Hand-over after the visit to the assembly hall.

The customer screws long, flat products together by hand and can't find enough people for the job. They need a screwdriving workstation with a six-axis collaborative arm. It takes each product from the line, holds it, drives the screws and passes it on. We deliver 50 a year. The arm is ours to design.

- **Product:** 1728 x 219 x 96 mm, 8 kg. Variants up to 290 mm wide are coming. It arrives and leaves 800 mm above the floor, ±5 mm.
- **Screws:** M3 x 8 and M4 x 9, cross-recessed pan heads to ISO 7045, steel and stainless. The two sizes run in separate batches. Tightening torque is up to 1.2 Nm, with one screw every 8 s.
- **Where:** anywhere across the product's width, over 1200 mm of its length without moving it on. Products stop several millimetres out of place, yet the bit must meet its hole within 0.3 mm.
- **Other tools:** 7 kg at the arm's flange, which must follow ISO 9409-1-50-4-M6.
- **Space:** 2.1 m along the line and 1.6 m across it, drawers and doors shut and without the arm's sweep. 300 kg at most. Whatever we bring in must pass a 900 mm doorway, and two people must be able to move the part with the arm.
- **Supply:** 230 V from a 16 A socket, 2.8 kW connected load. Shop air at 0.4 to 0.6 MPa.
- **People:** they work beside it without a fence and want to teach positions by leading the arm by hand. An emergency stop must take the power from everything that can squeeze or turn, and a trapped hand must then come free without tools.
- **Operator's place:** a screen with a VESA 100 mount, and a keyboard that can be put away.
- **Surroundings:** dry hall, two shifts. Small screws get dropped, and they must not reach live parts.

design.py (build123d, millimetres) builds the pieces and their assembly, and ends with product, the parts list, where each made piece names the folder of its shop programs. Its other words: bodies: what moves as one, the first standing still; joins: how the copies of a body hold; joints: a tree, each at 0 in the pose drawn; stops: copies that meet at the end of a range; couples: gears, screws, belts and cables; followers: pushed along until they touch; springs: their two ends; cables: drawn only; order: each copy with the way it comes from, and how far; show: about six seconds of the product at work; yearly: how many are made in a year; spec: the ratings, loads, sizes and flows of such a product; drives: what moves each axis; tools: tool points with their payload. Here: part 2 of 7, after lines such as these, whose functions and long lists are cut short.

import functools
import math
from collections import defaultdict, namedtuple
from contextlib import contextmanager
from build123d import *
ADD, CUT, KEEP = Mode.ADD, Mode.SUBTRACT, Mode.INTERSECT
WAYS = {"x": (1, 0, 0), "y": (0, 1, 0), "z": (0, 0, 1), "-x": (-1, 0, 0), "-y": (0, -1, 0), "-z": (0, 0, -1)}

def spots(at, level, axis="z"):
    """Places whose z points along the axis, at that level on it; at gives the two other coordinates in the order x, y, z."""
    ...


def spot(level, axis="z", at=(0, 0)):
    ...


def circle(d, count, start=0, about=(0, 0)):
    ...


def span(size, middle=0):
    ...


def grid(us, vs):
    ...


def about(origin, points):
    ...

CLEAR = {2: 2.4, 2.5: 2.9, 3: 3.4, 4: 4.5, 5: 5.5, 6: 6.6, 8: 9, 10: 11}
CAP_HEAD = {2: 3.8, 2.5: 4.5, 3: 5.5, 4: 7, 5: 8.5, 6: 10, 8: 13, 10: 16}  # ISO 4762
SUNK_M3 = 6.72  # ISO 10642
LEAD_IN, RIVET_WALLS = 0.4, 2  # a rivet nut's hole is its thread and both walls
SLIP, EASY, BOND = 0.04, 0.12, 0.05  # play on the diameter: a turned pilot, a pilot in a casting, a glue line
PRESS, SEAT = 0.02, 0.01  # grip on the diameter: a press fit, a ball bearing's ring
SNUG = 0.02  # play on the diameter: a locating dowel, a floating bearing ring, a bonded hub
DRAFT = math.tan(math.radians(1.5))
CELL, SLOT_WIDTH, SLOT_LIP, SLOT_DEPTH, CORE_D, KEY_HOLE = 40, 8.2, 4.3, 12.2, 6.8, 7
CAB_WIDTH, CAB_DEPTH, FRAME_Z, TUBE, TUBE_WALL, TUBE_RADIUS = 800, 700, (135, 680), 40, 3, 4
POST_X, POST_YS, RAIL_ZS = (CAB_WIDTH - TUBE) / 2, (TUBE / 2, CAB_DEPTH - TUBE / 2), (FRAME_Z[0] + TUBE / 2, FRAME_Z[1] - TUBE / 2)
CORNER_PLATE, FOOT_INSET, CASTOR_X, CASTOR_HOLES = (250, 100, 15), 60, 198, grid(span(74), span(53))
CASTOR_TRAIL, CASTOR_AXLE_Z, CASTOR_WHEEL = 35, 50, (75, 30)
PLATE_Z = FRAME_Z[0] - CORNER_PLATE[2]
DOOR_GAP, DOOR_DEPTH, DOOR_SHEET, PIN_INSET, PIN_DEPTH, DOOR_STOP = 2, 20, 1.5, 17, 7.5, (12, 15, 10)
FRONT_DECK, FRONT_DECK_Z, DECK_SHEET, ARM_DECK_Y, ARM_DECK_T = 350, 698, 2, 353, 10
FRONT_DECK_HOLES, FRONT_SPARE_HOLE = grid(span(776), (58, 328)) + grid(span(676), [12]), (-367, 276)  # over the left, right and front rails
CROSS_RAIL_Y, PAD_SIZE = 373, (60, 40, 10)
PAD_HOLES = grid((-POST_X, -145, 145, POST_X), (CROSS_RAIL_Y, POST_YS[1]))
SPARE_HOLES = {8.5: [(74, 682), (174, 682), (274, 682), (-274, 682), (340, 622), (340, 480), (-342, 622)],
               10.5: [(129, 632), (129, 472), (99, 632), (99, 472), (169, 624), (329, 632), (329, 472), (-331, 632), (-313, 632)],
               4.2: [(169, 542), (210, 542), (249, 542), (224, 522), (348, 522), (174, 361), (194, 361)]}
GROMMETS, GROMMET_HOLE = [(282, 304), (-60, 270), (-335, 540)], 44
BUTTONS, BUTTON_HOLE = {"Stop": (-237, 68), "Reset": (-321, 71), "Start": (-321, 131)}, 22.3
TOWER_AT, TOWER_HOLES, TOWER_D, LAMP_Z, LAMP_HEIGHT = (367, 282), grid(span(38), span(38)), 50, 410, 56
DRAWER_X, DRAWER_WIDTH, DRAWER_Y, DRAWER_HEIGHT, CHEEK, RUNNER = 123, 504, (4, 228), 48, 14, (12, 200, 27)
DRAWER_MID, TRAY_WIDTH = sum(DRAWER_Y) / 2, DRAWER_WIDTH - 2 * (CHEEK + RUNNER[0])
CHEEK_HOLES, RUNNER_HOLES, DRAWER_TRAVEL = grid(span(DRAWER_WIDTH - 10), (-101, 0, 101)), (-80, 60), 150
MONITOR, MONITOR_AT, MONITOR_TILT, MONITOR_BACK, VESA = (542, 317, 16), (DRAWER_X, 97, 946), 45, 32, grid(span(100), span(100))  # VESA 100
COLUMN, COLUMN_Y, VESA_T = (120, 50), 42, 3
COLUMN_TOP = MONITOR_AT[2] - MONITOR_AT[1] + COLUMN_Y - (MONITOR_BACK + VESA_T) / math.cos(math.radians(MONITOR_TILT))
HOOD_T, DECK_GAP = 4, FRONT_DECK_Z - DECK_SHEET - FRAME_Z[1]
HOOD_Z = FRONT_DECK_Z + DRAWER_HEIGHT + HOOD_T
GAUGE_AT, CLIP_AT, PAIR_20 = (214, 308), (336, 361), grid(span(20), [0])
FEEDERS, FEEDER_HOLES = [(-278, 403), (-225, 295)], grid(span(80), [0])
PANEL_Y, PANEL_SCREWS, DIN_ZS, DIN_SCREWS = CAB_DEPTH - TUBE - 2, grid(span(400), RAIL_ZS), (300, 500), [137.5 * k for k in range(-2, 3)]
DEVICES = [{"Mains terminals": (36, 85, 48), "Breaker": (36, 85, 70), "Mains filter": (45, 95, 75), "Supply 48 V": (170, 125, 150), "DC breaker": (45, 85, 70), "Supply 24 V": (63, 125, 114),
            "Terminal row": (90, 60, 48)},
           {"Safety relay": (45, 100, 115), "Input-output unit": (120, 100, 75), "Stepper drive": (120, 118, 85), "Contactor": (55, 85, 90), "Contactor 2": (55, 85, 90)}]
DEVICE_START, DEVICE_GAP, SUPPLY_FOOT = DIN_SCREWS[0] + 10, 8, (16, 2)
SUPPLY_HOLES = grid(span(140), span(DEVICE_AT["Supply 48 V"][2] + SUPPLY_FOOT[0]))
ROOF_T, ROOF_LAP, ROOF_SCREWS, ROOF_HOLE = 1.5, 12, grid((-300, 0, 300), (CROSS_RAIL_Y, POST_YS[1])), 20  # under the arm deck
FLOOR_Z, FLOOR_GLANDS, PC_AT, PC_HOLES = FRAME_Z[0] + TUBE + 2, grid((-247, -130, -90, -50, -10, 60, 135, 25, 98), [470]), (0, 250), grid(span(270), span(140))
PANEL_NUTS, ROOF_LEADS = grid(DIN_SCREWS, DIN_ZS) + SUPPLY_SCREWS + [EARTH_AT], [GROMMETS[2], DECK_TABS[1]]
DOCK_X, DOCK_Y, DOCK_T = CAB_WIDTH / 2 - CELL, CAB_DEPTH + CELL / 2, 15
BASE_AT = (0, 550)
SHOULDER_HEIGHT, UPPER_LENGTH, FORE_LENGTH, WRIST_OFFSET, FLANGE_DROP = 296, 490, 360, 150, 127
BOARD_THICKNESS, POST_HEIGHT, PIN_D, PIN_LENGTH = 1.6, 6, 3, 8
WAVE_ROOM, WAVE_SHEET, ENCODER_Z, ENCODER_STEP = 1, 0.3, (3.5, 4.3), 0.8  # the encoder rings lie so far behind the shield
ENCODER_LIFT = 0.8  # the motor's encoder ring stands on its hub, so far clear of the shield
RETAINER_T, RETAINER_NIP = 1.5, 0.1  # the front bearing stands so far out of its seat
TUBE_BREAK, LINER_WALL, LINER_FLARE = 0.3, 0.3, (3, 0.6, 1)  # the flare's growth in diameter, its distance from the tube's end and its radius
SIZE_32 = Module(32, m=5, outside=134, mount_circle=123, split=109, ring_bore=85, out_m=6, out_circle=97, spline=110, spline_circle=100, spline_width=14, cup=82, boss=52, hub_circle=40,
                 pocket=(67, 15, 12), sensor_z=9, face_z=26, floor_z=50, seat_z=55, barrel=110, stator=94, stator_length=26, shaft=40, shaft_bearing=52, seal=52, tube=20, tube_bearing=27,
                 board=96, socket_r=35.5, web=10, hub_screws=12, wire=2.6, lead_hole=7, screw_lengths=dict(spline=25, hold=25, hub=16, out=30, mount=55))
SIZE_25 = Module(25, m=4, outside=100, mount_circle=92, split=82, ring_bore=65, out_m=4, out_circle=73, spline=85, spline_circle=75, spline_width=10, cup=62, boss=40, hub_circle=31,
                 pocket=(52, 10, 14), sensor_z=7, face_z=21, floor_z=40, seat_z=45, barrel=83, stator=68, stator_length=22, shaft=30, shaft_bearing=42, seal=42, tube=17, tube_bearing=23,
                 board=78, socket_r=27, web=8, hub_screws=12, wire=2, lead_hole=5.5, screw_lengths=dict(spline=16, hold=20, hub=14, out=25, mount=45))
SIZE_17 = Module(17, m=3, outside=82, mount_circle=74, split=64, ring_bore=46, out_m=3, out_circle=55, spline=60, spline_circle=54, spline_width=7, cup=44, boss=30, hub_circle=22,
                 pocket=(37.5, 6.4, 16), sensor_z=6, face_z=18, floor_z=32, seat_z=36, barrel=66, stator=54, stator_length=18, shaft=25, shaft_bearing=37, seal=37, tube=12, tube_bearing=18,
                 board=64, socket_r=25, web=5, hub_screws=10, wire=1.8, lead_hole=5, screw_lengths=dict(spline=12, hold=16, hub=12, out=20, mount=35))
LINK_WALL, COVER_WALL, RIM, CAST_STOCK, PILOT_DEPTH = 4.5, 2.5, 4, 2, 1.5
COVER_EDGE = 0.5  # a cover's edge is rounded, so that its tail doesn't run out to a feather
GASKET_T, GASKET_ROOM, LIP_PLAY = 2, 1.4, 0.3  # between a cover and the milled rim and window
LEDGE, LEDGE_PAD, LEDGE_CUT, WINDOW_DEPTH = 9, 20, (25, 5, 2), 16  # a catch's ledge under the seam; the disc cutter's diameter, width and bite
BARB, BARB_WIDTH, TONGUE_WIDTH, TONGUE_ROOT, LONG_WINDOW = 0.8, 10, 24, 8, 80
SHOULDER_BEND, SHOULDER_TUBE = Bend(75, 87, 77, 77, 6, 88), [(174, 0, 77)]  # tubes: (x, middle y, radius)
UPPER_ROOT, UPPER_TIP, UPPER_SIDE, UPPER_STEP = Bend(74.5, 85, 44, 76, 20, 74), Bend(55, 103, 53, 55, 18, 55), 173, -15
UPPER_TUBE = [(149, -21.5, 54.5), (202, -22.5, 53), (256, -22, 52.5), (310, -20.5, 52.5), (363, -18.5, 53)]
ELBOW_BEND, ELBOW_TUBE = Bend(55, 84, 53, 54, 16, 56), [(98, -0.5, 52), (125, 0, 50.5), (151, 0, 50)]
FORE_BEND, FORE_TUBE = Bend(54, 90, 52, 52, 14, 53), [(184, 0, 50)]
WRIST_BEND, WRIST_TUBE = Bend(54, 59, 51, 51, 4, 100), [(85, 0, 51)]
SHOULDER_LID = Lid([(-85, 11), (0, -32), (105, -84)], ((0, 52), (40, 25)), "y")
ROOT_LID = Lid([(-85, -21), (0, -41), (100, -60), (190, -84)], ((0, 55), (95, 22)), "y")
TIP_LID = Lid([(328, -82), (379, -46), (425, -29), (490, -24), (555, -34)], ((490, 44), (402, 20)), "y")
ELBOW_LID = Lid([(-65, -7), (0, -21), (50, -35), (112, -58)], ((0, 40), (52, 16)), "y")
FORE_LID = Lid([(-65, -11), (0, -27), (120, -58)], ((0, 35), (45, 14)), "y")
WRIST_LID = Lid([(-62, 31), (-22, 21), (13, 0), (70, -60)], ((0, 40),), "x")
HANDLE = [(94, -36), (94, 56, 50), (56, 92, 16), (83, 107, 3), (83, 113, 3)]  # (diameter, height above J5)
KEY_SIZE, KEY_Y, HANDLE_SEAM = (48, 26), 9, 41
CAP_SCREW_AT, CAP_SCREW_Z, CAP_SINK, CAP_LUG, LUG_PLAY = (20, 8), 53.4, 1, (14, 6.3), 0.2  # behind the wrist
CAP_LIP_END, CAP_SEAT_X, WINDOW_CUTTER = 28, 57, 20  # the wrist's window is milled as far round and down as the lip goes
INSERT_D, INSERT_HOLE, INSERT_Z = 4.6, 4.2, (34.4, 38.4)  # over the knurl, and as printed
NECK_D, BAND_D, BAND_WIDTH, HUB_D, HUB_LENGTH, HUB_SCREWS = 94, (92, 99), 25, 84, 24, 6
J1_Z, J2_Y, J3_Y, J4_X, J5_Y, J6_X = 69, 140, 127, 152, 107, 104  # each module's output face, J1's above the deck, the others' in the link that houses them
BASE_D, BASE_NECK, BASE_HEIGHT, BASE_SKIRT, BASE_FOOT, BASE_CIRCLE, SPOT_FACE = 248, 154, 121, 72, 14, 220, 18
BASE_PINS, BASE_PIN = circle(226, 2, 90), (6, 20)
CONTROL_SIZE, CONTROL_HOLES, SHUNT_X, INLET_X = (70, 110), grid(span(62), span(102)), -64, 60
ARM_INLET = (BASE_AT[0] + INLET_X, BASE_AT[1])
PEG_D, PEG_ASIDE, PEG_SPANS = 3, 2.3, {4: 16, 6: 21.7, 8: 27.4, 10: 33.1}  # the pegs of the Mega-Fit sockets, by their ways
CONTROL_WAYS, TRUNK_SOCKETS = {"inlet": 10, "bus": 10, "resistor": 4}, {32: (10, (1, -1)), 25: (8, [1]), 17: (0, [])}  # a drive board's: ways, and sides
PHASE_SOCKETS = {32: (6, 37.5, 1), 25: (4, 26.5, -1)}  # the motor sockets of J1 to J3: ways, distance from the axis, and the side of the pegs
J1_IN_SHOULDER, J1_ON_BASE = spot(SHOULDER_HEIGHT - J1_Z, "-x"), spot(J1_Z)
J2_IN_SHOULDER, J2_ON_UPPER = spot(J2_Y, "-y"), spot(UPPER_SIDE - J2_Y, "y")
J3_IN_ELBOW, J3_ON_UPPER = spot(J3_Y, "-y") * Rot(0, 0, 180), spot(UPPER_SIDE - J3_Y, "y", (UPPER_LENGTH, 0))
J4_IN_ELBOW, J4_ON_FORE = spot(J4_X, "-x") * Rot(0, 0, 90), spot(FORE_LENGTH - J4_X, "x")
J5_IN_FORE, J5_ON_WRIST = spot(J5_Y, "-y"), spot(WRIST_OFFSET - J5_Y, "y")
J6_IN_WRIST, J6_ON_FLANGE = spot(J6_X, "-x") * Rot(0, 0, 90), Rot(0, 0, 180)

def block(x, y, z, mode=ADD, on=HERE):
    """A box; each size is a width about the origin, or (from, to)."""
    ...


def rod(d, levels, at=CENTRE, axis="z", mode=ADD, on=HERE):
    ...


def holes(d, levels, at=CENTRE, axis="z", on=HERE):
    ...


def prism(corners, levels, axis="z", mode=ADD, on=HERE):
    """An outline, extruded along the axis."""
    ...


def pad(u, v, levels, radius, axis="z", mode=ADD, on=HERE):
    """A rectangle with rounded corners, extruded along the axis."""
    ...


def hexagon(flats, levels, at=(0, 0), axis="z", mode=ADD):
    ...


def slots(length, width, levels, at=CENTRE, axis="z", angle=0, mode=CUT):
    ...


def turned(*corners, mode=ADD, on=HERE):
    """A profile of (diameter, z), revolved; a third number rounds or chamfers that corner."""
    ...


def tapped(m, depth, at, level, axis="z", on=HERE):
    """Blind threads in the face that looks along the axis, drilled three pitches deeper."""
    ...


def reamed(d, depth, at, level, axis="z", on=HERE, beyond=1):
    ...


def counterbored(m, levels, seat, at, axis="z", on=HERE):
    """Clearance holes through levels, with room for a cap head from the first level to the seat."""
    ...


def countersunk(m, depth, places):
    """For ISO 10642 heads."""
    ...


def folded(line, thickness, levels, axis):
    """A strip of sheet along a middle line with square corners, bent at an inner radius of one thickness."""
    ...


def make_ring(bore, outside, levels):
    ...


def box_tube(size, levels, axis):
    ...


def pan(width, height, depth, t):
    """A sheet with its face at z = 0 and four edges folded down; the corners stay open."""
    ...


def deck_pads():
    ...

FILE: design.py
def make_cabinet_roof():
    """Catches what falls or runs through the arm deck. It is bedded in sealant on all four rails and round the deck's pads."""
    with BuildPart() as roof:
        pad(2 * POST_X, (CROSS_RAIL_Y - ROOF_LAP, POST_YS[1] + ROOF_LAP), (0, ROOF_T), 3)
        for at in deck_pads():
            pad(PAD_SIZE[1] + 2, (-TUBE / 2 - 1, PAD_SIZE[0] - TUBE / 2 + 1), (0, ROOF_T), 3, mode=CUT, on=at)
        holes(CLEAR[4], (0, ROOF_T), ROOF_SCREWS)
        holes(ROOF_HOLE, (0, ROOF_T), ROOF_LEADS)
        holes(GROMMET_HOLE, (0, ROOF_T), [ARM_INLET])
    return roof.part


def make_roof_grommet(hole, bore):
    """A cup whose collar stands above the roof and whose floor closes round what passes."""
    with BuildPart() as grommet:
        turned((bore, -7), (hole + 0.3, -7, -1), (hole + 0.3, 0), (hole + 6, 0), (hole + 6, 4, 1), (hole - 5, 4), (hole - 5, -6), (bore, -6))
    return grommet.part


def make_din_rail():  # EN 60715, 35 x 7.5
    half = [(13.5, 0), (13.5, -6.5), (17.5, -6.5), (17.5, -7.5), (12.5, -7.5), (12.5, -1)]
    with BuildPart() as rail:
        prism([(y, z) for z, y in half + [(-z, y) for z, y in half[::-1]]], 570, "x")
        holes(CLEAR[4], 4, grid(DIN_SCREWS, [0]), "y")
    return rail.part


def make_rail_device(width, height, depth):
    """A case that clips over the rail, with a terminal step above and below."""
    with BuildPart() as case:
        block(width, (-depth + 12, -4), height)
        block(width, (-depth, -4), height - 36)
        block(width, (-7.5, -6.5), 35, CUT)
        block(width, (-7.5, 0), 33, CUT)
    return case.part


def make_main_supply():
    """It hangs on the rail only until its two feet are screwed to the panel."""
    (width, height, depth), (reach, t) = DEVICES[0]["Supply 48 V"], SUPPLY_FOOT
    foot = [(0, -reach), (0, reach), (-t, reach), (-t, 0), (-4, 0), (-4, -reach)]
    with BuildPart() as case:
        add(make_rail_device(width, height, depth))
        for side in (-1, 1):
            prism([(y, side * (height / 2 + z)) for y, z in foot], width, "x")
        holes(CLEAR[4], (-t, 0), SUPPLY_HOLES, "y")
    return case.part


def make_computer():
    with BuildPart() as case:
        block(290, 180, (0, 2))
        pad(250, 200, (0, 80), 4)
        with Locations((0, 0, 80)), GridLocations(16, 1, 14, 1):
            Box(9, 200, 20, mode=CUT)
        holes(CLEAR[4], (0, 2), PC_HOLES)
    return case.part


def make_earth_lug():
    with BuildPart() as lug:
        pad((-5, 26), 10, (0, 1), 4)
        holes(4.3, (0, 1))
    return lug.part


def make_mains_plug():
    with BuildPart() as plug:
        pad(36, (0, 26), (0, 44), 6, "y")
        rod(4.8, (-19, 0), grid(span(19), [13]), "y")
    return plug.part


def make_front_deck():
    at = lambda points, origin=(0, 0): [(origin[0] + x, origin[1] + y - FRONT_DECK / 2) for x, y in points]
    with BuildPart() as deck:
        pan(CAB_WIDTH, FRONT_DECK, FRONT_DECK_Z - FRAME_Z[1], DECK_SHEET)
        for d, points in ((CLEAR[5], at(FRONT_DECK_HOLES) + at(FEEDER_HOLES, FEEDERS[1])), (BUTTON_HOLE, at(BUTTONS.values())), (GROMMET_HOLE, at(GROMMETS[:2])), (30, at([TOWER_AT])), (CLEAR[4], at(TOWER_HOLES, TOWER_AT)),
                          (3 + RIVET_WALLS, at(CHEEK_HOLES, (DRAWER_X, DRAWER_MID))), (CLEAR[3], at(PAIR_20, GAUGE_AT)), (12, at([GAUGE_AT])), (4, at([FRONT_SPARE_HOLE]))):
            holes(d, (-DECK_SHEET, 0), points)
    return deck.part


def make_arm_deck():
    through = (-ARM_DECK_T, 0)
    with BuildPart() as deck:
        pad(CAB_WIDTH, (ARM_DECK_Y, CAB_DEPTH), through, 2)
        countersunk(8, ARM_DECK_T, spots([p for p in PAD_HOLES if abs(p[0]) < POST_X or p[1] == CROSS_RAIL_Y], 0))
        holes(CLEAR[8], through, grid(span(2 * POST_X), POST_YS[1:]))
        holes(8, through, grid(span(2 * (POST_X - CELL)), POST_YS[1:]))
        holes(10, through, circle(BASE_CIRCLE, 4, 45, BASE_AT))
        holes(BASE_PIN[0], through, about(BASE_AT, BASE_PINS))
        holes(60, through, [(BASE_AT[0] + INLET_X, BASE_AT[1] + 5)])  # under the arm's connector
        holes(GROMMET_HOLE, through, GROMMETS[2:])
        holes(CLEAR[5], through, about(FEEDERS[0], FEEDER_HOLES))
        holes(3, through, [(CLIP_AT[0] + x, CLIP_AT[1]) for x, _ in PAIR_20])
        for d, at in SPARE_HOLES.items():
            holes(d, through, at)
    return deck.part


def make_cabinet_foot():
    with BuildPart() as foot:
        turned((0, 0), (120, 0), (120, 10, -1), (76, 10), (44, 23), (30, 23), (30, 160), (0, 160))
        hexagon(42, (23, 38))
        holes(14, (0, 10), circle(96, 1, -60))
    return foot.part


def make_castor_fork():
    drop, wheel = CASTOR_AXLE_Z - PLATE_Z, CASTOR_WHEEL[1]
    with BuildPart() as fork:
        prism([(-30, -16), (30, -16), (CASTOR_TRAIL + 14, -30), (CASTOR_TRAIL + 14, drop - 13, 10), (CASTOR_TRAIL - 14, drop - 13, 10)], wheel + 8, "y")
        block(120, wheel + 2, (-100, -20), CUT)
        rod(62, (-16, -4))
        pad(95, 74, (-4, 0), 7)
        rod(10, wheel + 8, [(CASTOR_TRAIL, drop)], "y")
        for side in (-1, 1):
            hexagon(15, (side * (wheel / 2 + 4), side * (wheel / 2 + 10)), (CASTOR_TRAIL, drop), "y")
        holes(CLEAR[8], (-4, 0), CASTOR_HOLES)
    return fork.part


def make_castor_wheel():
    d, half = CASTOR_WHEEL[0], CASTOR_WHEEL[1] / 2
    with BuildPart() as wheel:
        turned((10.1, -half), (d, -half, 4), (d, half, 4), (10.1, half), on=spot(0, "y", (CASTOR_TRAIL, CASTOR_AXLE_Z - PLATE_Z)))
    return wheel.part


def make_dock_plate(tab):
    with BuildPart() as plate:
        prism([(CELL, -CELL, 2), (CELL, CELL, 2), (-CELL, CELL, 2), (-CELL, -CELL - tab, 2), *([(-2, -CELL - tab, 2), (-2, -CELL, 3.5)] if tab else [])], (0, DOCK_T))
        counterbored(8, (DOCK_T, 0), 6, grid(span(CELL), span(CELL)))
    return plate.part


def make_dock_bar():
    with BuildPart() as bar:
        pad(30, (-68, 82), (-DOCK_T, 0), -2)
        counterbored(8, (-DOCK_T, 0), -6, grid([0], (-55, -20, 20)))
        holes(CLEAR[8], (-DOCK_T, 0), [(0, 66)])
    return bar.part


def make_drawer_cheek():
    """Its face lies against the runner, its edges look outward."""
    with BuildPart() as cheek:
        pan(DRAWER_Y[1] - DRAWER_Y[0], DRAWER_HEIGHT, CHEEK, DOOR_SHEET)
        edge = [(y, 5 - CHEEK) for x, y in CHEEK_HOLES if x > 0]
        holes(3 + RIVET_WALLS, (0, DRAWER_HEIGHT), edge, "y")
        holes(CLEAR[3], (-DRAWER_HEIGHT, 0), edge, "y")
        holes(CLEAR[3], 4, grid([side * y for y in RUNNER_HOLES for side in (-1, 1)], [0]))
    return cheek.part


def make_drawer_hood():
    with BuildPart() as hood:
        pad(DRAWER_WIDTH, DRAWER_Y[1] - DRAWER_Y[0], (-HOOD_T, 0), 2)
        holes(CLEAR[3], (-HOOD_T, 0), CHEEK_HOLES)
    return hood.part


def make_drawer_tray():
    with BuildPart() as tray:
        edge = (TRAY_WIDTH - DOOR_SHEET) / 2
        folded([(-edge, 10), (-edge, DOOR_SHEET / 2 - 20), (edge, DOOR_SHEET / 2 - 20), (edge, 10)], DOOR_SHEET, (DRAWER_Y[0] - DRAWER_MID + 2, 100), "y")
        holes(CLEAR[3], DRAWER_WIDTH, grid(RUNNER_HOLES, [0]), "x")
    return tray.part


def make_drawer_front():
    half, top = DRAWER_WIDTH / 2 - CHEEK - 1, DRAWER_HEIGHT / 2 - 1.5
    with BuildPart() as front:
        prism([(-half, -top, 1), (half, -top, 1), (half, top, 1), (60, top), (60, top - 18, 10), (-60, top - 18, 10), (-60, top), (-half, top, 1)], (0, 2), "y")
    return front.part


def make_runner(inner):
    """A ball-bearing slide; x = 0 is the tray's side."""
    width, length, height = RUNNER
    with BuildPart() as member:
        if not inner:
            block((2, width), length, height)
        play = 0 if inner else 0.05
        prism([(0, -8 - play), (0, 8 + play), (7 + play, 11 + play), (7 + play, -11 - play)], length, "y", ADD if inner else CUT)
        holes(3, 2 * width, grid(RUNNER_HOLES, [0]), "x")
    return member.part


def make_keyboard():
    with BuildPart() as keyboard:
        pad(360, 130, (0, 12), 5)
        with Locations((0, 0, 14)), GridLocations(1, 21, 1, 5):
            Box(340, 17, 4)
    return keyboard.part


def make_monitor_column():
    with BuildPart() as column:
        box_tube(COLUMN, (0, COLUMN_TOP - HOOD_Z + COLUMN[1]), "z")
        split(bisect_by=Plane(Pos(0, 0, COLUMN_TOP - HOOD_Z) * Rot(MONITOR_TILT, 0, 0)), keep=Keep.BOTTOM)
    return column.part


def make_monitor_plate():
    with BuildPart() as plate:
        pad(132, (-155, 62), (-VESA_T, 0), 5)
        holes(CLEAR[4], (-VESA_T, 0), VESA)
    return plate.part


def make_monitor():
    width, height, depth = MONITOR
    with BuildPart() as monitor:
        pad(width, height, (-depth, 0), 2)
        pad(300, (-110, 90), (-MONITOR_BACK, -depth), 12)
        block(width - 12, (22 - height / 2, height / 2 - 6), (-1, 0), CUT)
        holes(4, (-MONITOR_BACK, 10 - MONITOR_BACK), VESA)
    return monitor.part


def make_tower_pole():
    with BuildPart() as pole:
        pad(TOWER_D, TOWER_D, (0, 3), 4)
        turned((0, 3), (36, 3), (36, 290), (58, 290, -3), (58, 301), (55, 302), (TOWER_D, LAMP_Z), (0, LAMP_Z))
        holes(CLEAR[4], (0, 3), TOWER_HOLES)
        holes(30, (0, 290))
        holes(40, (LAMP_Z - 8, LAMP_Z))
    return pole.part


def make_tower_lamp():
    with BuildPart() as lamp:
        turned((0, -7), (40, -7), (40, 0), (TOWER_D, 0, -0.8), (TOWER_D, LAMP_HEIGHT, -0.8), (40, LAMP_HEIGHT), (40, LAMP_HEIGHT - 8), (0, LAMP_HEIGHT - 8))
    return lamp.part


def make_tower_cap():
    with BuildPart() as cap:
        turned((0, -7), (40, -7), (40, 0), (TOWER_D, 0), (TOWER_D, 3.5, 3), (0, 3.5))
    return cap.part


def make_button_body():
    with BuildPart() as body:
        turned((0, -42), (19, -42), (19, -16), (22, -16), (22, 0), (30, 0), (30, 7, -1.5), (20.2, 7), (20.2, -4), (0, -4))
    return body.part


def make_button_cap(mushroom=False):
    with BuildPart() as cap:
        turned((0, 0), (20, 0), *([(20, 12), (32, 12), (32, 22), (40, 22), (40, 30, 2.5), (0, 31)] if mushroom else [(20, 8, 1), (0, 8)]))
    return cap.part


def make_stop_guard():
    with BuildPart() as guard:
        turned((BUTTON_HOLE, 0), (80, 0), (80, 34), (74, 34), (74, 2), (BUTTON_HOLE, 2))
        block(44, (-50, 0), (2, 40), CUT)
        block(80, (-50, -33), (0, 40), CUT)
    return guard.part


def make_grommet():
    with BuildPart() as grommet:
        turned((12, 1), (GROMMET_HOLE - 5, 1), (GROMMET_HOLE - 5, -8), (GROMMET_HOLE + 0.3, -8, -1), (GROMMET_HOLE + 0.3, 0), (52, 0), (52, 2), (12, 2))
        with PolarLocations(10, 12):
            Box(18, 1, 6, mode=CUT)
    return grommet.part


def make_closed_grommet(leads=()):
    """Its membrane is pierced only by the leads."""
    with BuildPart() as grommet:
        turned((0, 1), (GROMMET_HOLE - 5, 1), (GROMMET_HOLE - 5, -8), (GROMMET_HOLE + 0.3, -8, -1), (GROMMET_HOLE + 0.3, 0), (52, 0), (52, 2), (0, 2))
        for x, d in leads:
            holes(d, (1, 2), [(x, 0)])
    return grommet.part


def make_vacuum_switch():
    with BuildPart() as switch:
        pad(30, 30, (0, 25), 1.5)
        rod(9, (-30, -15), [(0, 12)], "y")
        rod(19, (-32, 16), [(-29, 12)], "x")
        rod(14, (-34, -15), [(5, 14)], "x")
        holes(3, (0, 7), PAIR_20)
    return switch.part


def make_conduit_clip():
    with BuildPart() as clip:
        pad(45, (0, 50), (-22, -8), 2, "y")
        block(36, (-8, 7), (0, 3))
        holes(28, (-22, -8), [(0, 27)], "y")
        holes(CLEAR[3], (0, 3), PAIR_20)
    return clip.part


def make_feeder():
    """A hopper and a rail that presents one screw at a time."""
    with BuildPart() as feeder:
        pad(125, 88, (0, 112), 3)
        block((-56, 10), 76, (70, 112), CUT)
        block((25, 70), 88, (92, 112), CUT)
        block((25, 58), 10, (92, 102))
        block((10, 54), 4.2, (94, 112), CUT)
        holes(5, (0, 10), FEEDER_HOLES)
    return feeder.part


# ---- Joint modules ----
def make_motor_housing(s):
    """Gear cup in front, motor barrel behind; between them the grease seal and the front bearing."""
    land, back, c = s.shaft_bearing - 3, s.retainer_z - RETAINER_NIP, -LEAD_IN
    with BuildPart() as housing:
        turned((s.spline, s.face_z, c), (s.outside - SLIP, s.face_z, c), (s.outside - SLIP, s.seat_z, c), (s.barrel - EASY, s.seat_z), (s.barrel - EASY, s.end_z, c),
               (s.stator, s.end_z, c), (s.stator, s.stator_z), (s.stator - 4, s.stator_z), (s.stator - 4, back), (s.shaft_bearing - SEAT, back, c),
               (s.shaft_bearing - SEAT, s.bearing_z), (land, s.bearing_z), (land, s.floor_z + 5), (s.seal, s.floor_z + 5), (s.seal, s.floor_z + 1, c),
               (s.cup + 3, s.floor_z + 1), (s.cup + 3, s.floor_z), (s.spline, s.floor_z))
        holes(CLEAR[s.m], (s.face_z, s.seat_z), s.mount_holes)
        tapped(s.m, 2 * s.m + 1, s.hold_holes, s.face_z, "-z")
        tapped(s.m, s.screw_lengths["spline"] - s.spline_width + 1.5, s.spline_holes, s.floor_z, "-z")
        tapped(3, 7, s.end_holes, s.end_z)
        tapped(2, 5.5, s.retainer_holes, back)
        reamed(PIN_D, PIN_LENGTH / 2, s.mount_pin, s.seat_z)
    return housing.part


def make_bearing_retainer(s):
    """Clamps the front bearing's outer ring to its shoulder, so that it takes the wave generator's thrust both ways, warm or cold."""
    with BuildPart() as retainer:
        add(make_ring(s.shaft_bearing - 3, s.shaft_bearing + 12.5, (0, RETAINER_T)))
        countersunk(2, RETAINER_T, spots(s.retainer_holes, RETAINER_T))
    return retainer.part


def make_seal_sleeve(s, stock=0):
    """The grease seal's hard track. Pressed on with sealing compound once the shaft has passed the bearing, it is shut in between wave generator and inner ring."""
    bore, track = s.shaft + SEAT - PRESS - stock, s.track + stock
    with BuildPart() as sleeve:
        turned((bore, s.floor_z), (track, s.floor_z, -0.6), (track, s.bearing_z - 1), (s.shaft + 3, s.bearing_z - 1), (s.shaft + 3, s.bearing_z), (bore, s.bearing_z, -0.3))
    return sleeve.part


def make_end_plate(s):
    """The rear bearing's outer ring slides in it, against a wave spring."""
    seat, shoulder, c = s.shaft_bearing + SNUG, s.end_z + 4 + WAVE_ROOM, -LEAD_IN
    with BuildPart() as plate:
        turned((seat, s.end_z - 3, c), (s.stator - SLIP, s.end_z - 3, c), (s.stator - SLIP, s.end_z), (s.barrel - 0.4, s.end_z), (s.barrel - 0.4, s.brake_z),
               (s.shaft_bearing - 3, s.brake_z), (s.shaft_bearing - 3, shoulder), (seat, shoulder))
        holes(CLEAR[3], (s.end_z, s.brake_z), s.end_holes)
        holes(s.lead_hole, (s.end_z - 3, s.brake_z), s.lead_way)
    return plate.part


def make_wave_spring(s):
    """Three waves, 2.5 high when free; drawn 0.2 into the end plate that it presses on."""
    rise = WAVE_ROOM + 0.2 - WAVE_SHEET
    with BuildSketch(Plane.XZ) as strip:
        with Locations((s.shaft_bearing / 2 - 1.5, WAVE_SHEET / 2)):
            Rectangle(2.4, WAVE_SHEET)
    with BuildPart() as spring:
        for start in (0, 120, 240):
            loft([Rot(0, 0, start + 15 * k) * Pos(0, 0, rise * math.sin(math.pi * k / 8) ** 2) * strip.sketch for k in range(9)], ruled=True)
    return spring.part


def make_motor_shaft(s):
    """From the front: wave generator, seal sleeve and bearing, collar, rotor, bearing, brake hub, encoder ring. A flat at each end drives its hub."""
    d, seat, end, c = s.shaft, s.tube_bearing - SEAT, s.shield_z + 3, -0.3
    with BuildPart() as shaft:
        turned((seat, s.nose_z, c), (d - 2 - SNUG, s.nose_z, c), (d - 2 - SNUG, s.floor_z), (d + SEAT, s.floor_z, c), (d + SEAT, s.bearing_z + 7),
               (d + 3, s.bearing_z + 7), (d + 3, s.bearing_z + 8), (d + 6, s.bearing_z + 8), (d + 6, s.stator_z + 2), (d + 3 - BOND, s.stator_z + 2), (d + 3 - BOND, s.end_z - 3, c),
               (d + SEAT, s.end_z - 3), (d + SEAT, s.brake_z + 1, c), (d - 2 - BOND, s.brake_z + 1), (d - 2 - BOND, s.shield_z + 1, -0.2), (d - 3 + PRESS, s.shield_z + 1),
               (d - 3 + PRESS, end, c), (seat, end, c), (seat, end - 4), (s.tube_bearing - 2, end - 4), (s.tube_bearing - 2, s.nose_z + 4), (seat, s.nose_z + 4))
        for levels in ((s.nose_z, s.floor_z), (s.brake_z + 1, end)):
            block((s.flat, d), d, levels, CUT)
    return shaft.part


def make_torque_sensor(s):
    """The flexspline turns the hub; waisted spokes between the windows carry the torque to the rim, at about 700 microstrain when it is the rated one."""
    c = -LEAD_IN
    with BuildPart() as sensor:
        turned((s.tube, 1, c), (s.ring_bore, 1), (s.ring_bore, 0), (s.split - SLIP, 0, c), (s.split - SLIP, s.sensor_z), (s.ring_bore - SLIP, s.sensor_z),
               (s.ring_bore - SLIP, s.sensor_z + 2, c), (s.boss, s.sensor_z + 2), (s.boss, s.boss_z), (s.tube + 3 - SLIP, s.boss_z), (s.tube + 3 - SLIP, s.boss_z + 3, c), (s.tube, s.boss_z + 3))
        holes(s.pocket[1], (1, s.sensor_z + 2), s.windows)
        holes(CLEAR[s.m], (1, s.boss_z), s.hub_holes)
        holes(CLEAR[s.out_m], (0, s.sensor_z), s.out_holes)
        counterbored(3, (0, s.sensor_z), s.sensor_z - 2.5, s.sensor_holes)
        holes(PIN_D, (0, s.sensor_z), s.out_pin)
    return sensor.part


def make_output_tube(s, broken=TUBE_BREAK):
    """It slides through both tube bearings; the encoder ring is pressed on its end, against a shoulder."""
    seat, shoulder = s.tube - ENCODER_STEP + 2 * PRESS, s.shield_z + ENCODER_Z[0]
    with BuildPart() as tube:
        turned((s.tube_bore, 0, -broken), (s.tube + 3, 0), (s.tube + 3, 1), (s.tube + 2 * PRESS, 1), (s.tube + 2 * PRESS, s.boss_z + 3), (s.tube - PRESS, s.boss_z + 4),
               (s.tube - PRESS, shoulder), (seat, shoulder), (seat, s.top_z, -0.3), (s.tube_bore, s.top_z, -broken))
    return tube.part


def make_tube_liner(s):
    """Thin sleeving whose flared ends cover both mouths of the output tube. It is slit, so that it is rolled up to go in, and springs open."""
    (growth, gap, r), outside, t = LINER_FLARE, s.tube_bore - BOND, LINER_WALL
    bore, rim, front, back = outside - 2 * t, outside + growth, -gap, s.top_z + gap
    with BuildPart() as liner:
        turned((bore, front - t, r + t), (rim, front - t), (rim, front), (outside, front, r), (outside, back, r), (rim, back), (rim, back + t), (bore, back + t, r + t))
        block(t, (0, rim), (front - t, back + t), CUT)
    return liner.part


def make_shield(s):
    with BuildPart() as shield:
        rod(s.barrel - 1, (0, 1))
        holes(s.shaft + 2, (0, 1))
        holes(CLEAR[3], (0, 1), s.post_holes)
        holes(s.lead_hole, (0, 1), s.lead_way + s.lead_holes[1:])
    return shield.part


def make_drive_board(s):
    ways, sides = TRUNK_SOCKETS[s.size]
    with BuildPart() as board:
        rod(s.board, (0, BOARD_THICKNESS))
        holes(s.tube + 2, (0, BOARD_THICKNESS))
        holes(3.2, (0, BOARD_THICKNESS), s.post_holes)
        for side in sides:
            holes(PEG_D, (0, BOARD_THICKNESS), grid([side * (s.socket_r - PEG_ASIDE)], span(PEG_SPANS[ways])))
        if s.size in PHASE_SOCKETS:
            ways, y, side = PHASE_SOCKETS[s.size]
            holes(PEG_D, (0, BOARD_THICKNESS), grid(span(PEG_SPANS[ways]), [y + side * PEG_ASIDE]))
    return board.part


def make_circular_spline(s):
    with BuildPart() as spline:
        rod(s.spline - SLIP, (s.nose_z, s.floor_z))
        chamfer(spline.edges().filter_by(GeomType.CIRCLE), LEAD_IN)
        holes(s.cup + 0.2, (s.nose_z, s.floor_z))
        holes(CLEAR[s.m], (s.nose_z, s.floor_z), s.spline_holes)
    return spline.part

def make_flexspline(s):
    with BuildPart() as cup:
        turned((s.tube + 3, s.boss_z, -LEAD_IN), (s.boss, s.boss_z), (s.boss, s.cup_z - 1), (s.cup, s.cup_z - 1), (s.cup, s.floor_z), (s.cup - 1.2, s.floor_z),
               (s.cup - 1.2, s.cup_z), (s.tube + 3, s.cup_z))
        holes(s.m, (s.boss_z, s.cup_z), s.hub_holes)
    return cup.part


def make_roller_ring(s, inner):
    """One ring of the crossed roller bearing; the outer one has a spigot with an O-ring groove."""
    middle = (s.sensor_z + s.face_z) / 2
    race = lambda d: [(d, middle - 1.5), (d + 3, middle), (d, middle + 1.5)]
    with BuildPart() as ring:
        if inner:
            turned((s.ring_bore, s.sensor_z, -LEAD_IN), (s.split, s.sensor_z), *race(s.split), (s.split, s.face_z - 1), (s.ring_bore, s.face_z - 1))
            holes(s.out_m, (s.sensor_z, s.face_z), s.out_holes)
            holes(3, (s.sensor_z, s.face_z), s.sensor_holes)
        else:
            bore, lip, z = s.split + 0.06, s.spline - SLIP, s.face_z
            turned((bore, s.sensor_z + 1), *race(bore), (bore, z - 0.8), (lip - 6, z - 0.8), (lip - 6, z + 3), (lip, z + 3), (lip, z + 2.4), (s.spline - 1.6, z + 2.4),
                   (s.spline - 1.6, z + 1), (lip, z + 1), (lip, z), (s.outside, z), (s.outside, s.sensor_z + 1))
            holes(CLEAR[s.m], (s.sensor_z, z), s.mount_holes + s.hold_holes)
    return ring.part


def seated_ring(bore, outside, levels, flat=0):
    """A bought ring with broken edges: stator, rotor, wave generator, seal, brake disc."""
    with BuildPart() as ring:
        turned((bore, levels[0], -LEAD_IN), (outside, levels[0], -LEAD_IN), (outside, levels[1], -LEAD_IN), (bore, levels[1], -LEAD_IN))
        if flat:
            block((flat + BOND / 2, bore / 2 + 1), bore / 2, levels)
    return ring.part


def make_wave_generator(s):
    with BuildPart() as generator:
        add(seated_ring(s.shaft - 2, s.cup - 1.4, (s.nose_z, s.floor_z), s.flat))
        holes(3, (s.nose_z, s.floor_z), circle(s.shaft + 5, 2, 90))  # M3, for a puller
    return generator.part


def make_stator(s):
    return seated_ring(s.air_gap + 0.5, s.stator - BOND, (s.stator_z, s.stator_z + s.stator_length))


def make_rotor(s):
    return seated_ring(s.shaft + 3, s.air_gap - 0.5, (s.stator_z + 2, s.stator_z + s.stator_length - 2))


def make_grease_seal(s):
    return seated_ring(s.track, s.seal, (s.floor_z + 1, s.floor_z + 5))


def make_brake_disc(s):
    return seated_ring(s.shaft - 2, s.shaft + 12, (s.brake_z + 1, s.brake_z + 5), s.flat)


def make_lead_sleeve(s):
    """Lines the motor leads' way through end plate, brake and shield."""
    return make_ring(s.lead_hole - 1, s.lead_hole - BOND, (s.end_z - 3, s.shield_z + 1.5))


def make_gauge_ring(s):
    """The foil carries the amplifier. Its gauges lie on the spokes' flanks, in soft silicone that fills the windows and keeps the grease in."""
    with BuildPart() as ring:
        add(make_ring(s.hub_circle + CAP_HEAD[s.m] + 1, s.ring_bore - 0.6, (0.5, 1)))
        rod(s.pocket[1] - BOND, (1, s.sensor_z), s.windows)
    return ring.part


def make_output_encoder(s):
    (low, high), bore, hub, top = ENCODER_Z, s.tube - ENCODER_STEP, s.tube + 1.2, s.top_z - s.shield_z
    with BuildPart() as ring:
        turned((bore, low, -0.2), (s.shaft - 1, low), (s.shaft - 1, high), (hub, high), (hub, top), (bore, top), on=Pos(0, 0, s.shield_z))
    return ring.part


def make_brake(s):
    with BuildPart() as brake:
        turned((s.shaft + 13, s.brake_z), (s.barrel - 1, s.brake_z), (s.barrel - 1, s.shield_z), (s.shaft + 2, s.shield_z), (s.shaft + 2, s.brake_z + 5.2), (s.shaft + 13, s.brake_z + 5.2))
        counterbored(3, (s.shield_z, s.brake_z), s.brake_z + 4, s.end_holes)
        holes(s.lead_hole, (s.brake_z, s.shield_z), s.lead_way)
        holes(3, (s.shield_z - 7, s.shield_z), s.post_holes)
    return brake.part


def make_motor_encoder(s):
    with BuildPart() as ring:
        turned((s.shaft - 3, 1, -0.2), (s.shaft, 1), (s.shaft, 1 + ENCODER_LIFT), (s.shaft + 11, 1 + ENCODER_LIFT), (s.shaft + 11, ENCODER_Z[1]), (s.shaft + 1, ENCODER_Z[1]),
               (s.shaft + 1, 3), (s.shaft - 3, 3), on=Pos(0, 0, s.shield_z))
    return ring.part


def make_read_head():
    with BuildPart() as head:
        block((0, 11), 8, (-2.2, 0))
    return head.part


def make_post():
    """M3 male-female hexagon spacer."""
    with BuildPart() as post:
        hexagon(5.5, (0, POST_HEIGHT))
        rod(3, (-5, 0))
        holes(3, (0.6, POST_HEIGHT))
    return post.part


def make_o_ring(bore, cord):
    with BuildPart() as ring:
        Torus((bore + cord) / 2, cord / 2)
    return ring.part


# ---- Links ----
def bend_runs(bend):
    """Ribs (inner point, outer point, half height) down the stub, then fanned round the crotch into the tube."""
    stub, seam, inner, outer, crotch, corner = bend
    pivot, centre, ribs = Vector(stub + crotch, inner + crotch), Vector(corner - stub, corner - outer), []
    for k in range(17):
        ray = Vector(-1, 0).rotate(Axis.Z, 90 * k / 16)
        far = min((pivot.X + stub) / max(-ray.X, 1e-9), (pivot.Y + outer) / max(-ray.Y, 1e-9))
        if (pivot + ray * far).X < centre.X and (pivot + ray * far).Y < centre.Y:
            along = (centre - pivot).dot(ray)
            far = along + math.sqrt(corner**2 - (centre - pivot).length ** 2 + along**2)
        t = max(k - 8, 0) / 8
        ribs.append((pivot + ray * crotch, pivot + ray * far, stub + ((inner + outer) / 2 - stub) * t * t * (2.5 - 1.5 * t)))
    return [[(Vector(stub, seam), Vector(-stub, seam), stub), ribs[0]], ribs]


def link_runs(bend, tube, tip=None):
    runs = bend_runs(bend)
    runs.append([runs[-1][-1], *((Vector(x, y + r), Vector(x, y - r), r) for x, y, r in tube)])
    if tip:
        over = lambda p: Vector(UPPER_LENGTH - p.X, p.Y + UPPER_STEP)
        far = [[(over(a), over(b), h) for a, b, h in run[::-1]] for run in bend_runs(tip)[::-1]]
        runs[-1].append(far[0][0])
        runs += far
    return runs


# housed: the modules whose housings a link holds; driven: those whose outputs it is screwed to
Link = namedtuple("Link", "runs lids housed driven")
SHOULDER = Link(link_runs(SHOULDER_BEND, SHOULDER_TUBE), [SHOULDER_LID], [(SIZE_32, J1_IN_SHOULDER), (SIZE_32, J2_IN_SHOULDER)], [])
UPPER_ARM = Link(link_runs(UPPER_ROOT, UPPER_TUBE, UPPER_TIP), [ROOT_LID, TIP_LID], [], [(SIZE_32, J2_ON_UPPER), (SIZE_25, J3_ON_UPPER)])
ELBOW = Link(link_runs(ELBOW_BEND, ELBOW_TUBE), [ELBOW_LID], [(SIZE_25, J3_IN_ELBOW), (SIZE_17, J4_IN_ELBOW)], [])
FOREARM = Link(link_runs(FORE_BEND, FORE_TUBE), [FORE_LID], [(SIZE_17, J5_IN_FORE)], [])
WRIST = Link(link_runs(WRIST_BEND, WRIST_TUBE), [WRIST_LID], [(SIZE_17, J6_IN_WRIST)], [(SIZE_17, J5_ON_WRIST)])


def skin(link, wall=0):
    """The link's smooth body, lofted through an ellipse on each rib; with a wall, the room inside."""
    def ellipse(inner, outer, high):
        middle, v = (inner + outer) / 2, Vector(0, 0, high - wall)
        u = inner - middle - (inner - middle).normalized() * wall
        return Wire([Edge.make_bezier(middle + p, middle + p + q, middle + q, weights=[1, math.sqrt(0.5), 1]) for p, q in ((u, v), (v, -u), (-u, -v), (-v, u))])
    ends = [Face(ellipse(*link.runs[0][0])), Face(ellipse(*link.runs[-1][-1]))]
    return Solid(Shell(ends + [face for run in link.runs for face in Shell.make_loft([ellipse(*rib) for rib in run]).faces()]))


def seam_point(lid, k, depth):
    """A point of the cover's seam, sunk into the link by depth, and the way the seam runs there."""
    way = Edge.make_spline([Vector(*p) for p in lid.line]).tangent_at(Vector(*lid.line[k]))
    return Vector(*lid.line[k]) + Vector(0, 0, 1).cross(way) * depth, way


def cover_side(lid, depth=0, reach=90):
    """All that lies on the cover's side of its seam; the seam's face has draft to both sides of the parting."""
    def section(z):
        line = [seam_point(lid, k, depth + abs(z) * DRAFT)[0] + Vector(0, 0, z) for k in range(len(lid.line))]
        back = [line[-1], Vector(line[-1].X, -2 * reach, z), Vector(line[0].X - 40, -2 * reach, z), line[0] - Vector(40, 0), line[0]]
        return Wire([Edge.make_spline(line), *(Edge.make_line(a, b) for a, b in zip(back, back[1:]))])
    return Solid.make_loft([section(z) for z in (-reach, 0, reach)], ruled=True)


def window(lid, inset=0, levels=(-120, 60)):
    """The opening under a cover, as a prism along the way that the cover goes on."""
    with BuildPart() as opening:
        if len(lid.window) == 1:
            rod(2 * (lid.window[0][1] - inset), levels, axis=lid.axis)
        else:
            (x0, r0), (x1, r1) = ((x, r - inset) for x, r in lid.window)
            cos, way = (r0 - r1) / (x1 - x0), math.copysign(1, x1 - x0)
            sin = math.sqrt(1 - cos**2)
            with BuildSketch(Plane.XZ.offset(-levels[1])):
                with BuildLine():
                    wide = ThreePointArc((x0 + r0 * cos, r0 * sin), (x0 - way * r0, 0), (x0 + r0 * cos, -r0 * sin))
                    narrow = ThreePointArc((x1 + r1 * cos, -r1 * sin), (x1 + way * r1, 0), (x1 + r1 * cos, r1 * sin))
                    Line(wide @ 1, narrow @ 0)
                    Line(narrow @ 1, wide @ 0)
                make_face()
            extrude(amount=levels[1] - levels[0], dir=WAYS["-y"])
    return opening.part


def cap_screws():
    return [spot(side * CAP_SCREW_Z, way, CAP_SCREW_AT) for side, way in ((1, "z"), (-1, "-z"))]


def catches(lid):
    """Where a cover's barbs catch: on both sides of the window, and at the tail of a long one. Each is a place at its ledge's level whose x points at the wall, and the wall's radius."""
    (x0, r0), (x1, r1) = lid.window
    seam = Edge.make_spline([Vector(*p) for p in lid.line])
    ledge = lambda x: round(seam.find_intersection_points(Axis((x, 0, 0), WAYS["y"]))[0].Y) + LEDGE
    walls = [(x0, r0, 90), (x0, r0, -90)] + [(x1, r1, 0 if x1 > x0 else 180)] * (abs(x1 - x0) > LONG_WINDOW)
    return [(spot(ledge(x + r * math.cos(math.radians(angle))), "y", (x, 0)) * Rot(0, 0, angle), r) for x, r, angle in walls]


def cap_seat():
    """The cutter's way round the wrist's window, as the radius and the angle from +y at which it ends on both sides; and how far down it goes."""
    r = WRIST_LID.window[0][1]
    return r - WINDOW_CUTTER / 2, math.degrees(math.acos((CAP_LIP_END + 2) / r)), CAP_SEAT_X


def link_room(link):
    """What the core leaves hollow: the inside, less a rim under each cover, a pad for each catch, a seat ring for each module and a web for each output."""
    with BuildPart() as room:
        add(skin(link, LINK_WALL))
        for lid in link.lids:
            add(cover_side(lid, RIM), mode=CUT)
            for on, r in catches(lid) if link is not WRIST else []:
                block((r / 2, 1.4 * r), LEDGE_PAD, (-2 * LEDGE, CAST_STOCK), CUT, on)
            add(window(lid, CAST_STOCK) & cover_side(lid, RIM + 1 if link is WRIST else WINDOW_DEPTH))
        for s, on in link.housed:
            bore, front, back = s.barrel - 2 * CAST_STOCK, s.seat_z - CAST_STOCK - 0.5, s.seat_z + 2 * s.m + 2
            turned((bore, front), (s.outside + 22, front), (s.outside + 22, back + 7), (s.outside - 1, back, 6), (bore, back), mode=CUT, on=on)
        for s, on in link.driven:
            add(on * make_ring(s.ring_bore - 6, s.outside + (20 if s is SIZE_17 else 8), (-s.web - CAST_STOCK, PILOT_DEPTH + CAST_STOCK)), mode=CUT)
        if link is WRIST:
            with BuildPart(mode=CUT):  # bosses for the handle's screws
                rod(10, 120, [CAP_SCREW_AT])
                add(window(WRIST_LID, CAST_STOCK), mode=CUT)
        if link is FOREARM:
            bore = HUB_D - 2 * CAST_STOCK
            turned((0, 0), (NECK_D + 4, 0), (NECK_D + 4, -HUB_LENGTH - 18), (bore - 2, -HUB_LENGTH - 3), (0, -HUB_LENGTH - 3), mode=CUT, on=J4_ON_FORE)
            rod(bore, (-HUB_LENGTH - 10, 0), on=J4_ON_FORE)
    return room.part


def link_outside(link, stock=0):
    with BuildPart() as outside:
        add(skin(link))
        for lid in link.lids:
            add(cover_side(lid, -stock), mode=CUT)
        if link is FOREARM:
            rod(NECK_D, (-HUB_LENGTH - 1, 0), on=J4_ON_FORE)
    return outside.part


def machined_link(link):
    """Rims, windows and ledges are milled, so that a cover's fit doesn't depend on the casting."""
    cutter, width, bite = LEDGE_CUT
    with BuildPart() as part:
        add(link_outside(link))
        add(link_room(link), mode=CUT)
        for lid in link.lids * (link is not WRIST):
            add(window(lid) & cover_side(lid, WINDOW_DEPTH), mode=CUT)
            for on, r in catches(lid):
                holes(cutter, (0, width), [(r + bite - cutter / 2, 0)], on=on)
        for s, on in link.housed:
            turned((0, -5), (s.outside + 2, -5), (s.outside + 2, s.seat_z), (s.barrel, s.seat_z, -0.6), (s.barrel, s.seat_z + 2 * s.m + 3), (0, s.seat_z + 2 * s.m + 3), mode=CUT, on=on)
            holes(s.m, (s.seat_z, s.seat_z + 2 * s.m + 2.2), s.mount_holes, on=on)
            holes(PIN_D + 0.1, (s.seat_z, s.seat_z + 2 * s.m + 2), s.mount_pin, on=on)
        for s, on in link.driven:
            turned((0, 0), (s.split, 0), (s.split, PILOT_DEPTH, -LEAD_IN), (s.outside + 2, PILOT_DEPTH), (s.outside + 2, s.seat_z), (0, s.seat_z), mode=CUT, on=on)
            holes(s.head_face, (-s.web - CAST_STOCK, -s.web), on=on)
            holes(CLEAR[s.out_m], (-s.web, 0), s.out_holes, on=on)
            holes(PIN_D + 0.1, (-s.web - CAST_STOCK, 0), s.out_pin, on=on)
    return part.part


def make_shoulder():
    return machined_link(SHOULDER)


def make_upper_arm():
    return machined_link(UPPER_ARM)


def make_elbow():
    return machined_link(ELBOW)


def hub_screws(d):
    return [Rot(0, 0, 360 * k / HUB_SCREWS) * spot(d / 2, "x", (0, -HUB_LENGTH / 2)) for k in range(HUB_SCREWS)]


def make_forearm():
    with BuildPart() as forearm:
        add(machined_link(FOREARM))
        turned((0, 0), (HUB_D + 1.2, 0), (HUB_D, -0.6), (HUB_D, -HUB_LENGTH), (0, -HUB_LENGTH), mode=CUT, on=J4_ON_FORE)
        countersunk(4, 8, [J4_ON_FORE * p for p in hub_screws(NECK_D)])  # under the seam band
    return forearm.part


def make_wrist(drilled=True):
    r, end, floor = cap_seat()
    with BuildPart() as wrist:
        add(machined_link(WRIST))
        with BuildSketch(Plane.YZ.offset(floor)) as way:
            SlotArc(Edge.make_circle(r, start_angle=end, end_angle=360 - end), WINDOW_CUTTER)
        extrude(way.sketch, 150, dir=WAYS["-x"], mode=CUT)
        for screw in cap_screws() * drilled:
            turned((0, -17), (CLEAR[3], -17), (CLEAR[3], (CLEAR[3] - SUNK_M3) / 2), (SUNK_M3 + 2 * CAP_SINK, CAP_SINK), (0, CAP_SINK), mode=CUT, on=screw)
    return wrist.part


def handle(wall=0):
    with BuildPart() as grip:
        top = HANDLE[-1][1] - 2 * wall
        side = [(d - 2 * wall, *rest) for d, *rest in HANDLE[:3]] + ([(HANDLE[-1][0] - 6 * wall, top)] if wall else HANDLE[3:])
        turned((0, HANDLE[0][1]), *side, (0, top), on=spot(wall / 2, "-x"))
        if not wall:
            d = HANDLE[0][0]
            turned((d - 1, -0.4), (d + 1, -0.4), (d + 1, 0.4), (d - 1, 0.4), mode=CUT, on=spot(-HANDLE_SEAM, "-x"))
    return grip.part


def cover_lip(lid, inset, below, within):
    with BuildPart() as lip:
        add(window(lid, LIP_PLAY))
        add(window(lid, inset), mode=CUT)
        add(cover_side(lid, RIM + below), mode=KEEP)
        add(within, mode=KEEP)
    return lip.part


def barb(r, inset):
    """The end of a tongue; z = 0 is the ledge that it catches under."""
    inner, outer, tip = 2 * (r - inset), 2 * (r - LIP_PLAY), 2 * (r + BARB)
    with BuildPart() as end:
        turned((inner, -LEDGE), (outer, -LEDGE), (outer, 0), (tip, 0), (tip, 0.8), (outer - 1, 4), (inner, 4))
        block((0, tip), BARB_WIDTH, 4 * LEDGE, KEEP)
    return end.part


def link_cover(link, lid):
    """A piece of the skin, with a lip in the link's window; tongues of the lip carry barbs that snap under the ledges. A blade in the seam presses them back."""
    inset, below = (3, 2) if link is ELBOW else (3.6, 3)
    with BuildPart() as lip:
        add(cover_lip(lid, inset, below, skin(link, 1)))
        for on, r in catches(lid):
            add(on * barb(r, inset))
            for side in span(min(TONGUE_WIDTH, 0.7 * r)):
                block((r / 2, r), span(1, side), (-LEDGE - TONGUE_ROOT, 20), CUT, on)
    with BuildPart() as cover:
        add(body := skin(link))
        add(beyond_seam := cover_side(lid, -GASKET_ROOM), mode=KEEP)
        fillet([edge for edge in cover.edges() if all(shape.shell().distance_to(edge @ 0.5) < 0.01 for shape in (body, beyond_seam))], COVER_EDGE)
        add(skin(link, COVER_WALL), mode=CUT)
        add(lip.part)
    return cover.part


def make_gasket(link, lid):
    """Foam tape, laid round the rim under a cover's edge; drawn unsqueezed."""
    with BuildPart() as gasket:
        add(skin(link, 0.3))
        add(skin(link, COVER_WALL - 0.2), mode=CUT)
        add(cover_side(lid), mode=KEEP)
        add(cover_side(lid, -GASKET_T), mode=CUT)
        if link is WRIST:
            add(window(lid), mode=CUT)
    return gasket.part


def make_shoulder_cover():
    return link_cover(SHOULDER, SHOULDER_LID)


def make_root_cover():
    return link_cover(UPPER_ARM, ROOT_LID)


def make_tip_cover():
    return link_cover(UPPER_ARM, TIP_LID)


def make_elbow_cover():
    return link_cover(ELBOW, ELBOW_LID)


def make_forearm_cover():
    return link_cover(FOREARM, FORE_LID)


def make_wrist_cap():
    """The handle by which the arm is led. Two lugs on its lip reach into the wrist and are screwed to it."""
    lid, top, (x, y), (width, thickness) = WRIST_LID, -HANDLE[-1][1], CAP_SCREW_AT, CAP_LUG
    across = 2 * (lid.window[0][1] - LUG_PLAY)
    with BuildPart() as lip:
        rod(across, (-40, x + width / 2), axis="x")
        holes(across - 2 * thickness, 100, axis="x")
        block(100, span(width, y), 100, KEEP)
        add(cover_lip(lid, 2.8, 3, handle(1)))
        block(200, (CAP_LIP_END, 60), 200, CUT)
        block((CAP_SEAT_X - 1, 100), 200, 200, CUT)
        holes(INSERT_HOLE, 100, [CAP_SCREW_AT])
    with BuildPart() as cap:
        add(skin(WRIST))
        add(handle())
        add(handle(COVER_WALL), mode=CUT)
        add(skin(WRIST, COVER_WALL), mode=CUT)
        with BuildPart(mode=CUT):
            rod(2 * WRIST_BEND.stub + 0.6, (0, 70), axis="y")
            block((0, 100), 140, 140)
            add(cover_side(lid, -GASKET_ROOM), mode=CUT)
        add(lip.part)
        slots(KEY_SIZE[0] + 0.6, KEY_SIZE[1] + 0.6, (top, top + 2), [(KEY_Y, 0)], "x")
        holes(6, (top, top + 8), [(KEY_Y, 0)], "x")
    return cap.part


def make_threaded_insert():
    """The teeth of its knurl melt their way into the smaller hole."""
    teeth = 16
    with BuildPart() as insert:
        prism([p for tooth in zip(circle(INSERT_D, teeth), circle(INSERT_HOLE - 0.1, teeth, 180 / teeth)) for p in tooth], INSERT_Z)
        holes(3, INSERT_Z)
    return insert.part


def make_drag_key():
    with BuildPart() as key:
        slots(*KEY_SIZE, (0, 3), mode=ADD)
        chamfer(key.edges().group_by(Axis.Z)[-1], 0.5)
    return key.part


def base_outside(grown=0, foot=0):
    """A drafted skirt that flares in to the neck."""
    with BuildPart() as outside:
        turned((0, foot), (BASE_D + 2 * grown - 2 * foot * DRAFT, foot), (BASE_D + 2 * grown - 2 * BASE_SKIRT * DRAFT, BASE_SKIRT, 22), (BASE_NECK + 1, BASE_HEIGHT - 14, 22),
               (BASE_NECK, BASE_HEIGHT), (0, BASE_HEIGHT))
    return outside.part


def base_rooms(below=0):
    """A room for the controller under the web, between four bosses, and one for the gear above it."""
    roof = J1_Z - SIZE_32.web - CAST_STOCK
    with BuildPart() as rooms:
        turned((0, -below), (BASE_D - 12 + 2 * below * DRAFT, -below), (BASE_D - 12 - 2 * 68 * DRAFT, 68, 16), (BASE_NECK - 2, 101, 4), (BASE_NECK - 5, roof, 3), (0, roof))
        for bolt in circle(BASE_CIRCLE - 8, 4, 45):
            turned((0, -10), (37, -10), (33, 105), (0, 105), mode=CUT, on=Pos(*bolt))
        for pin in BASE_PINS:
            turned((0, -10), (22, -10), (20, 18, 4), (0, 18), mode=CUT, on=Pos(*pin))
        turned((0, roof - 1), (SIZE_32.ring_bore - 7, roof - 1), (SIZE_32.ring_bore - 6, J1_Z + CAST_STOCK), (BASE_NECK - 14, J1_Z + CAST_STOCK, 3),
               (BASE_NECK - 11, BASE_HEIGHT + 10), (0, BASE_HEIGHT + 10))
    return rooms.part


def bolt_niches():
    with BuildPart() as niches:
        with BuildSketch(Plane.XY.offset(BASE_FOOT + CAST_STOCK)):
            with PolarLocations(BASE_CIRCLE / 2 + 15, 4, 45):
                SlotCenterToCenter(30, SPOT_FACE + 1)
        extrude(amount=90, taper=-1.5)
    return niches.part
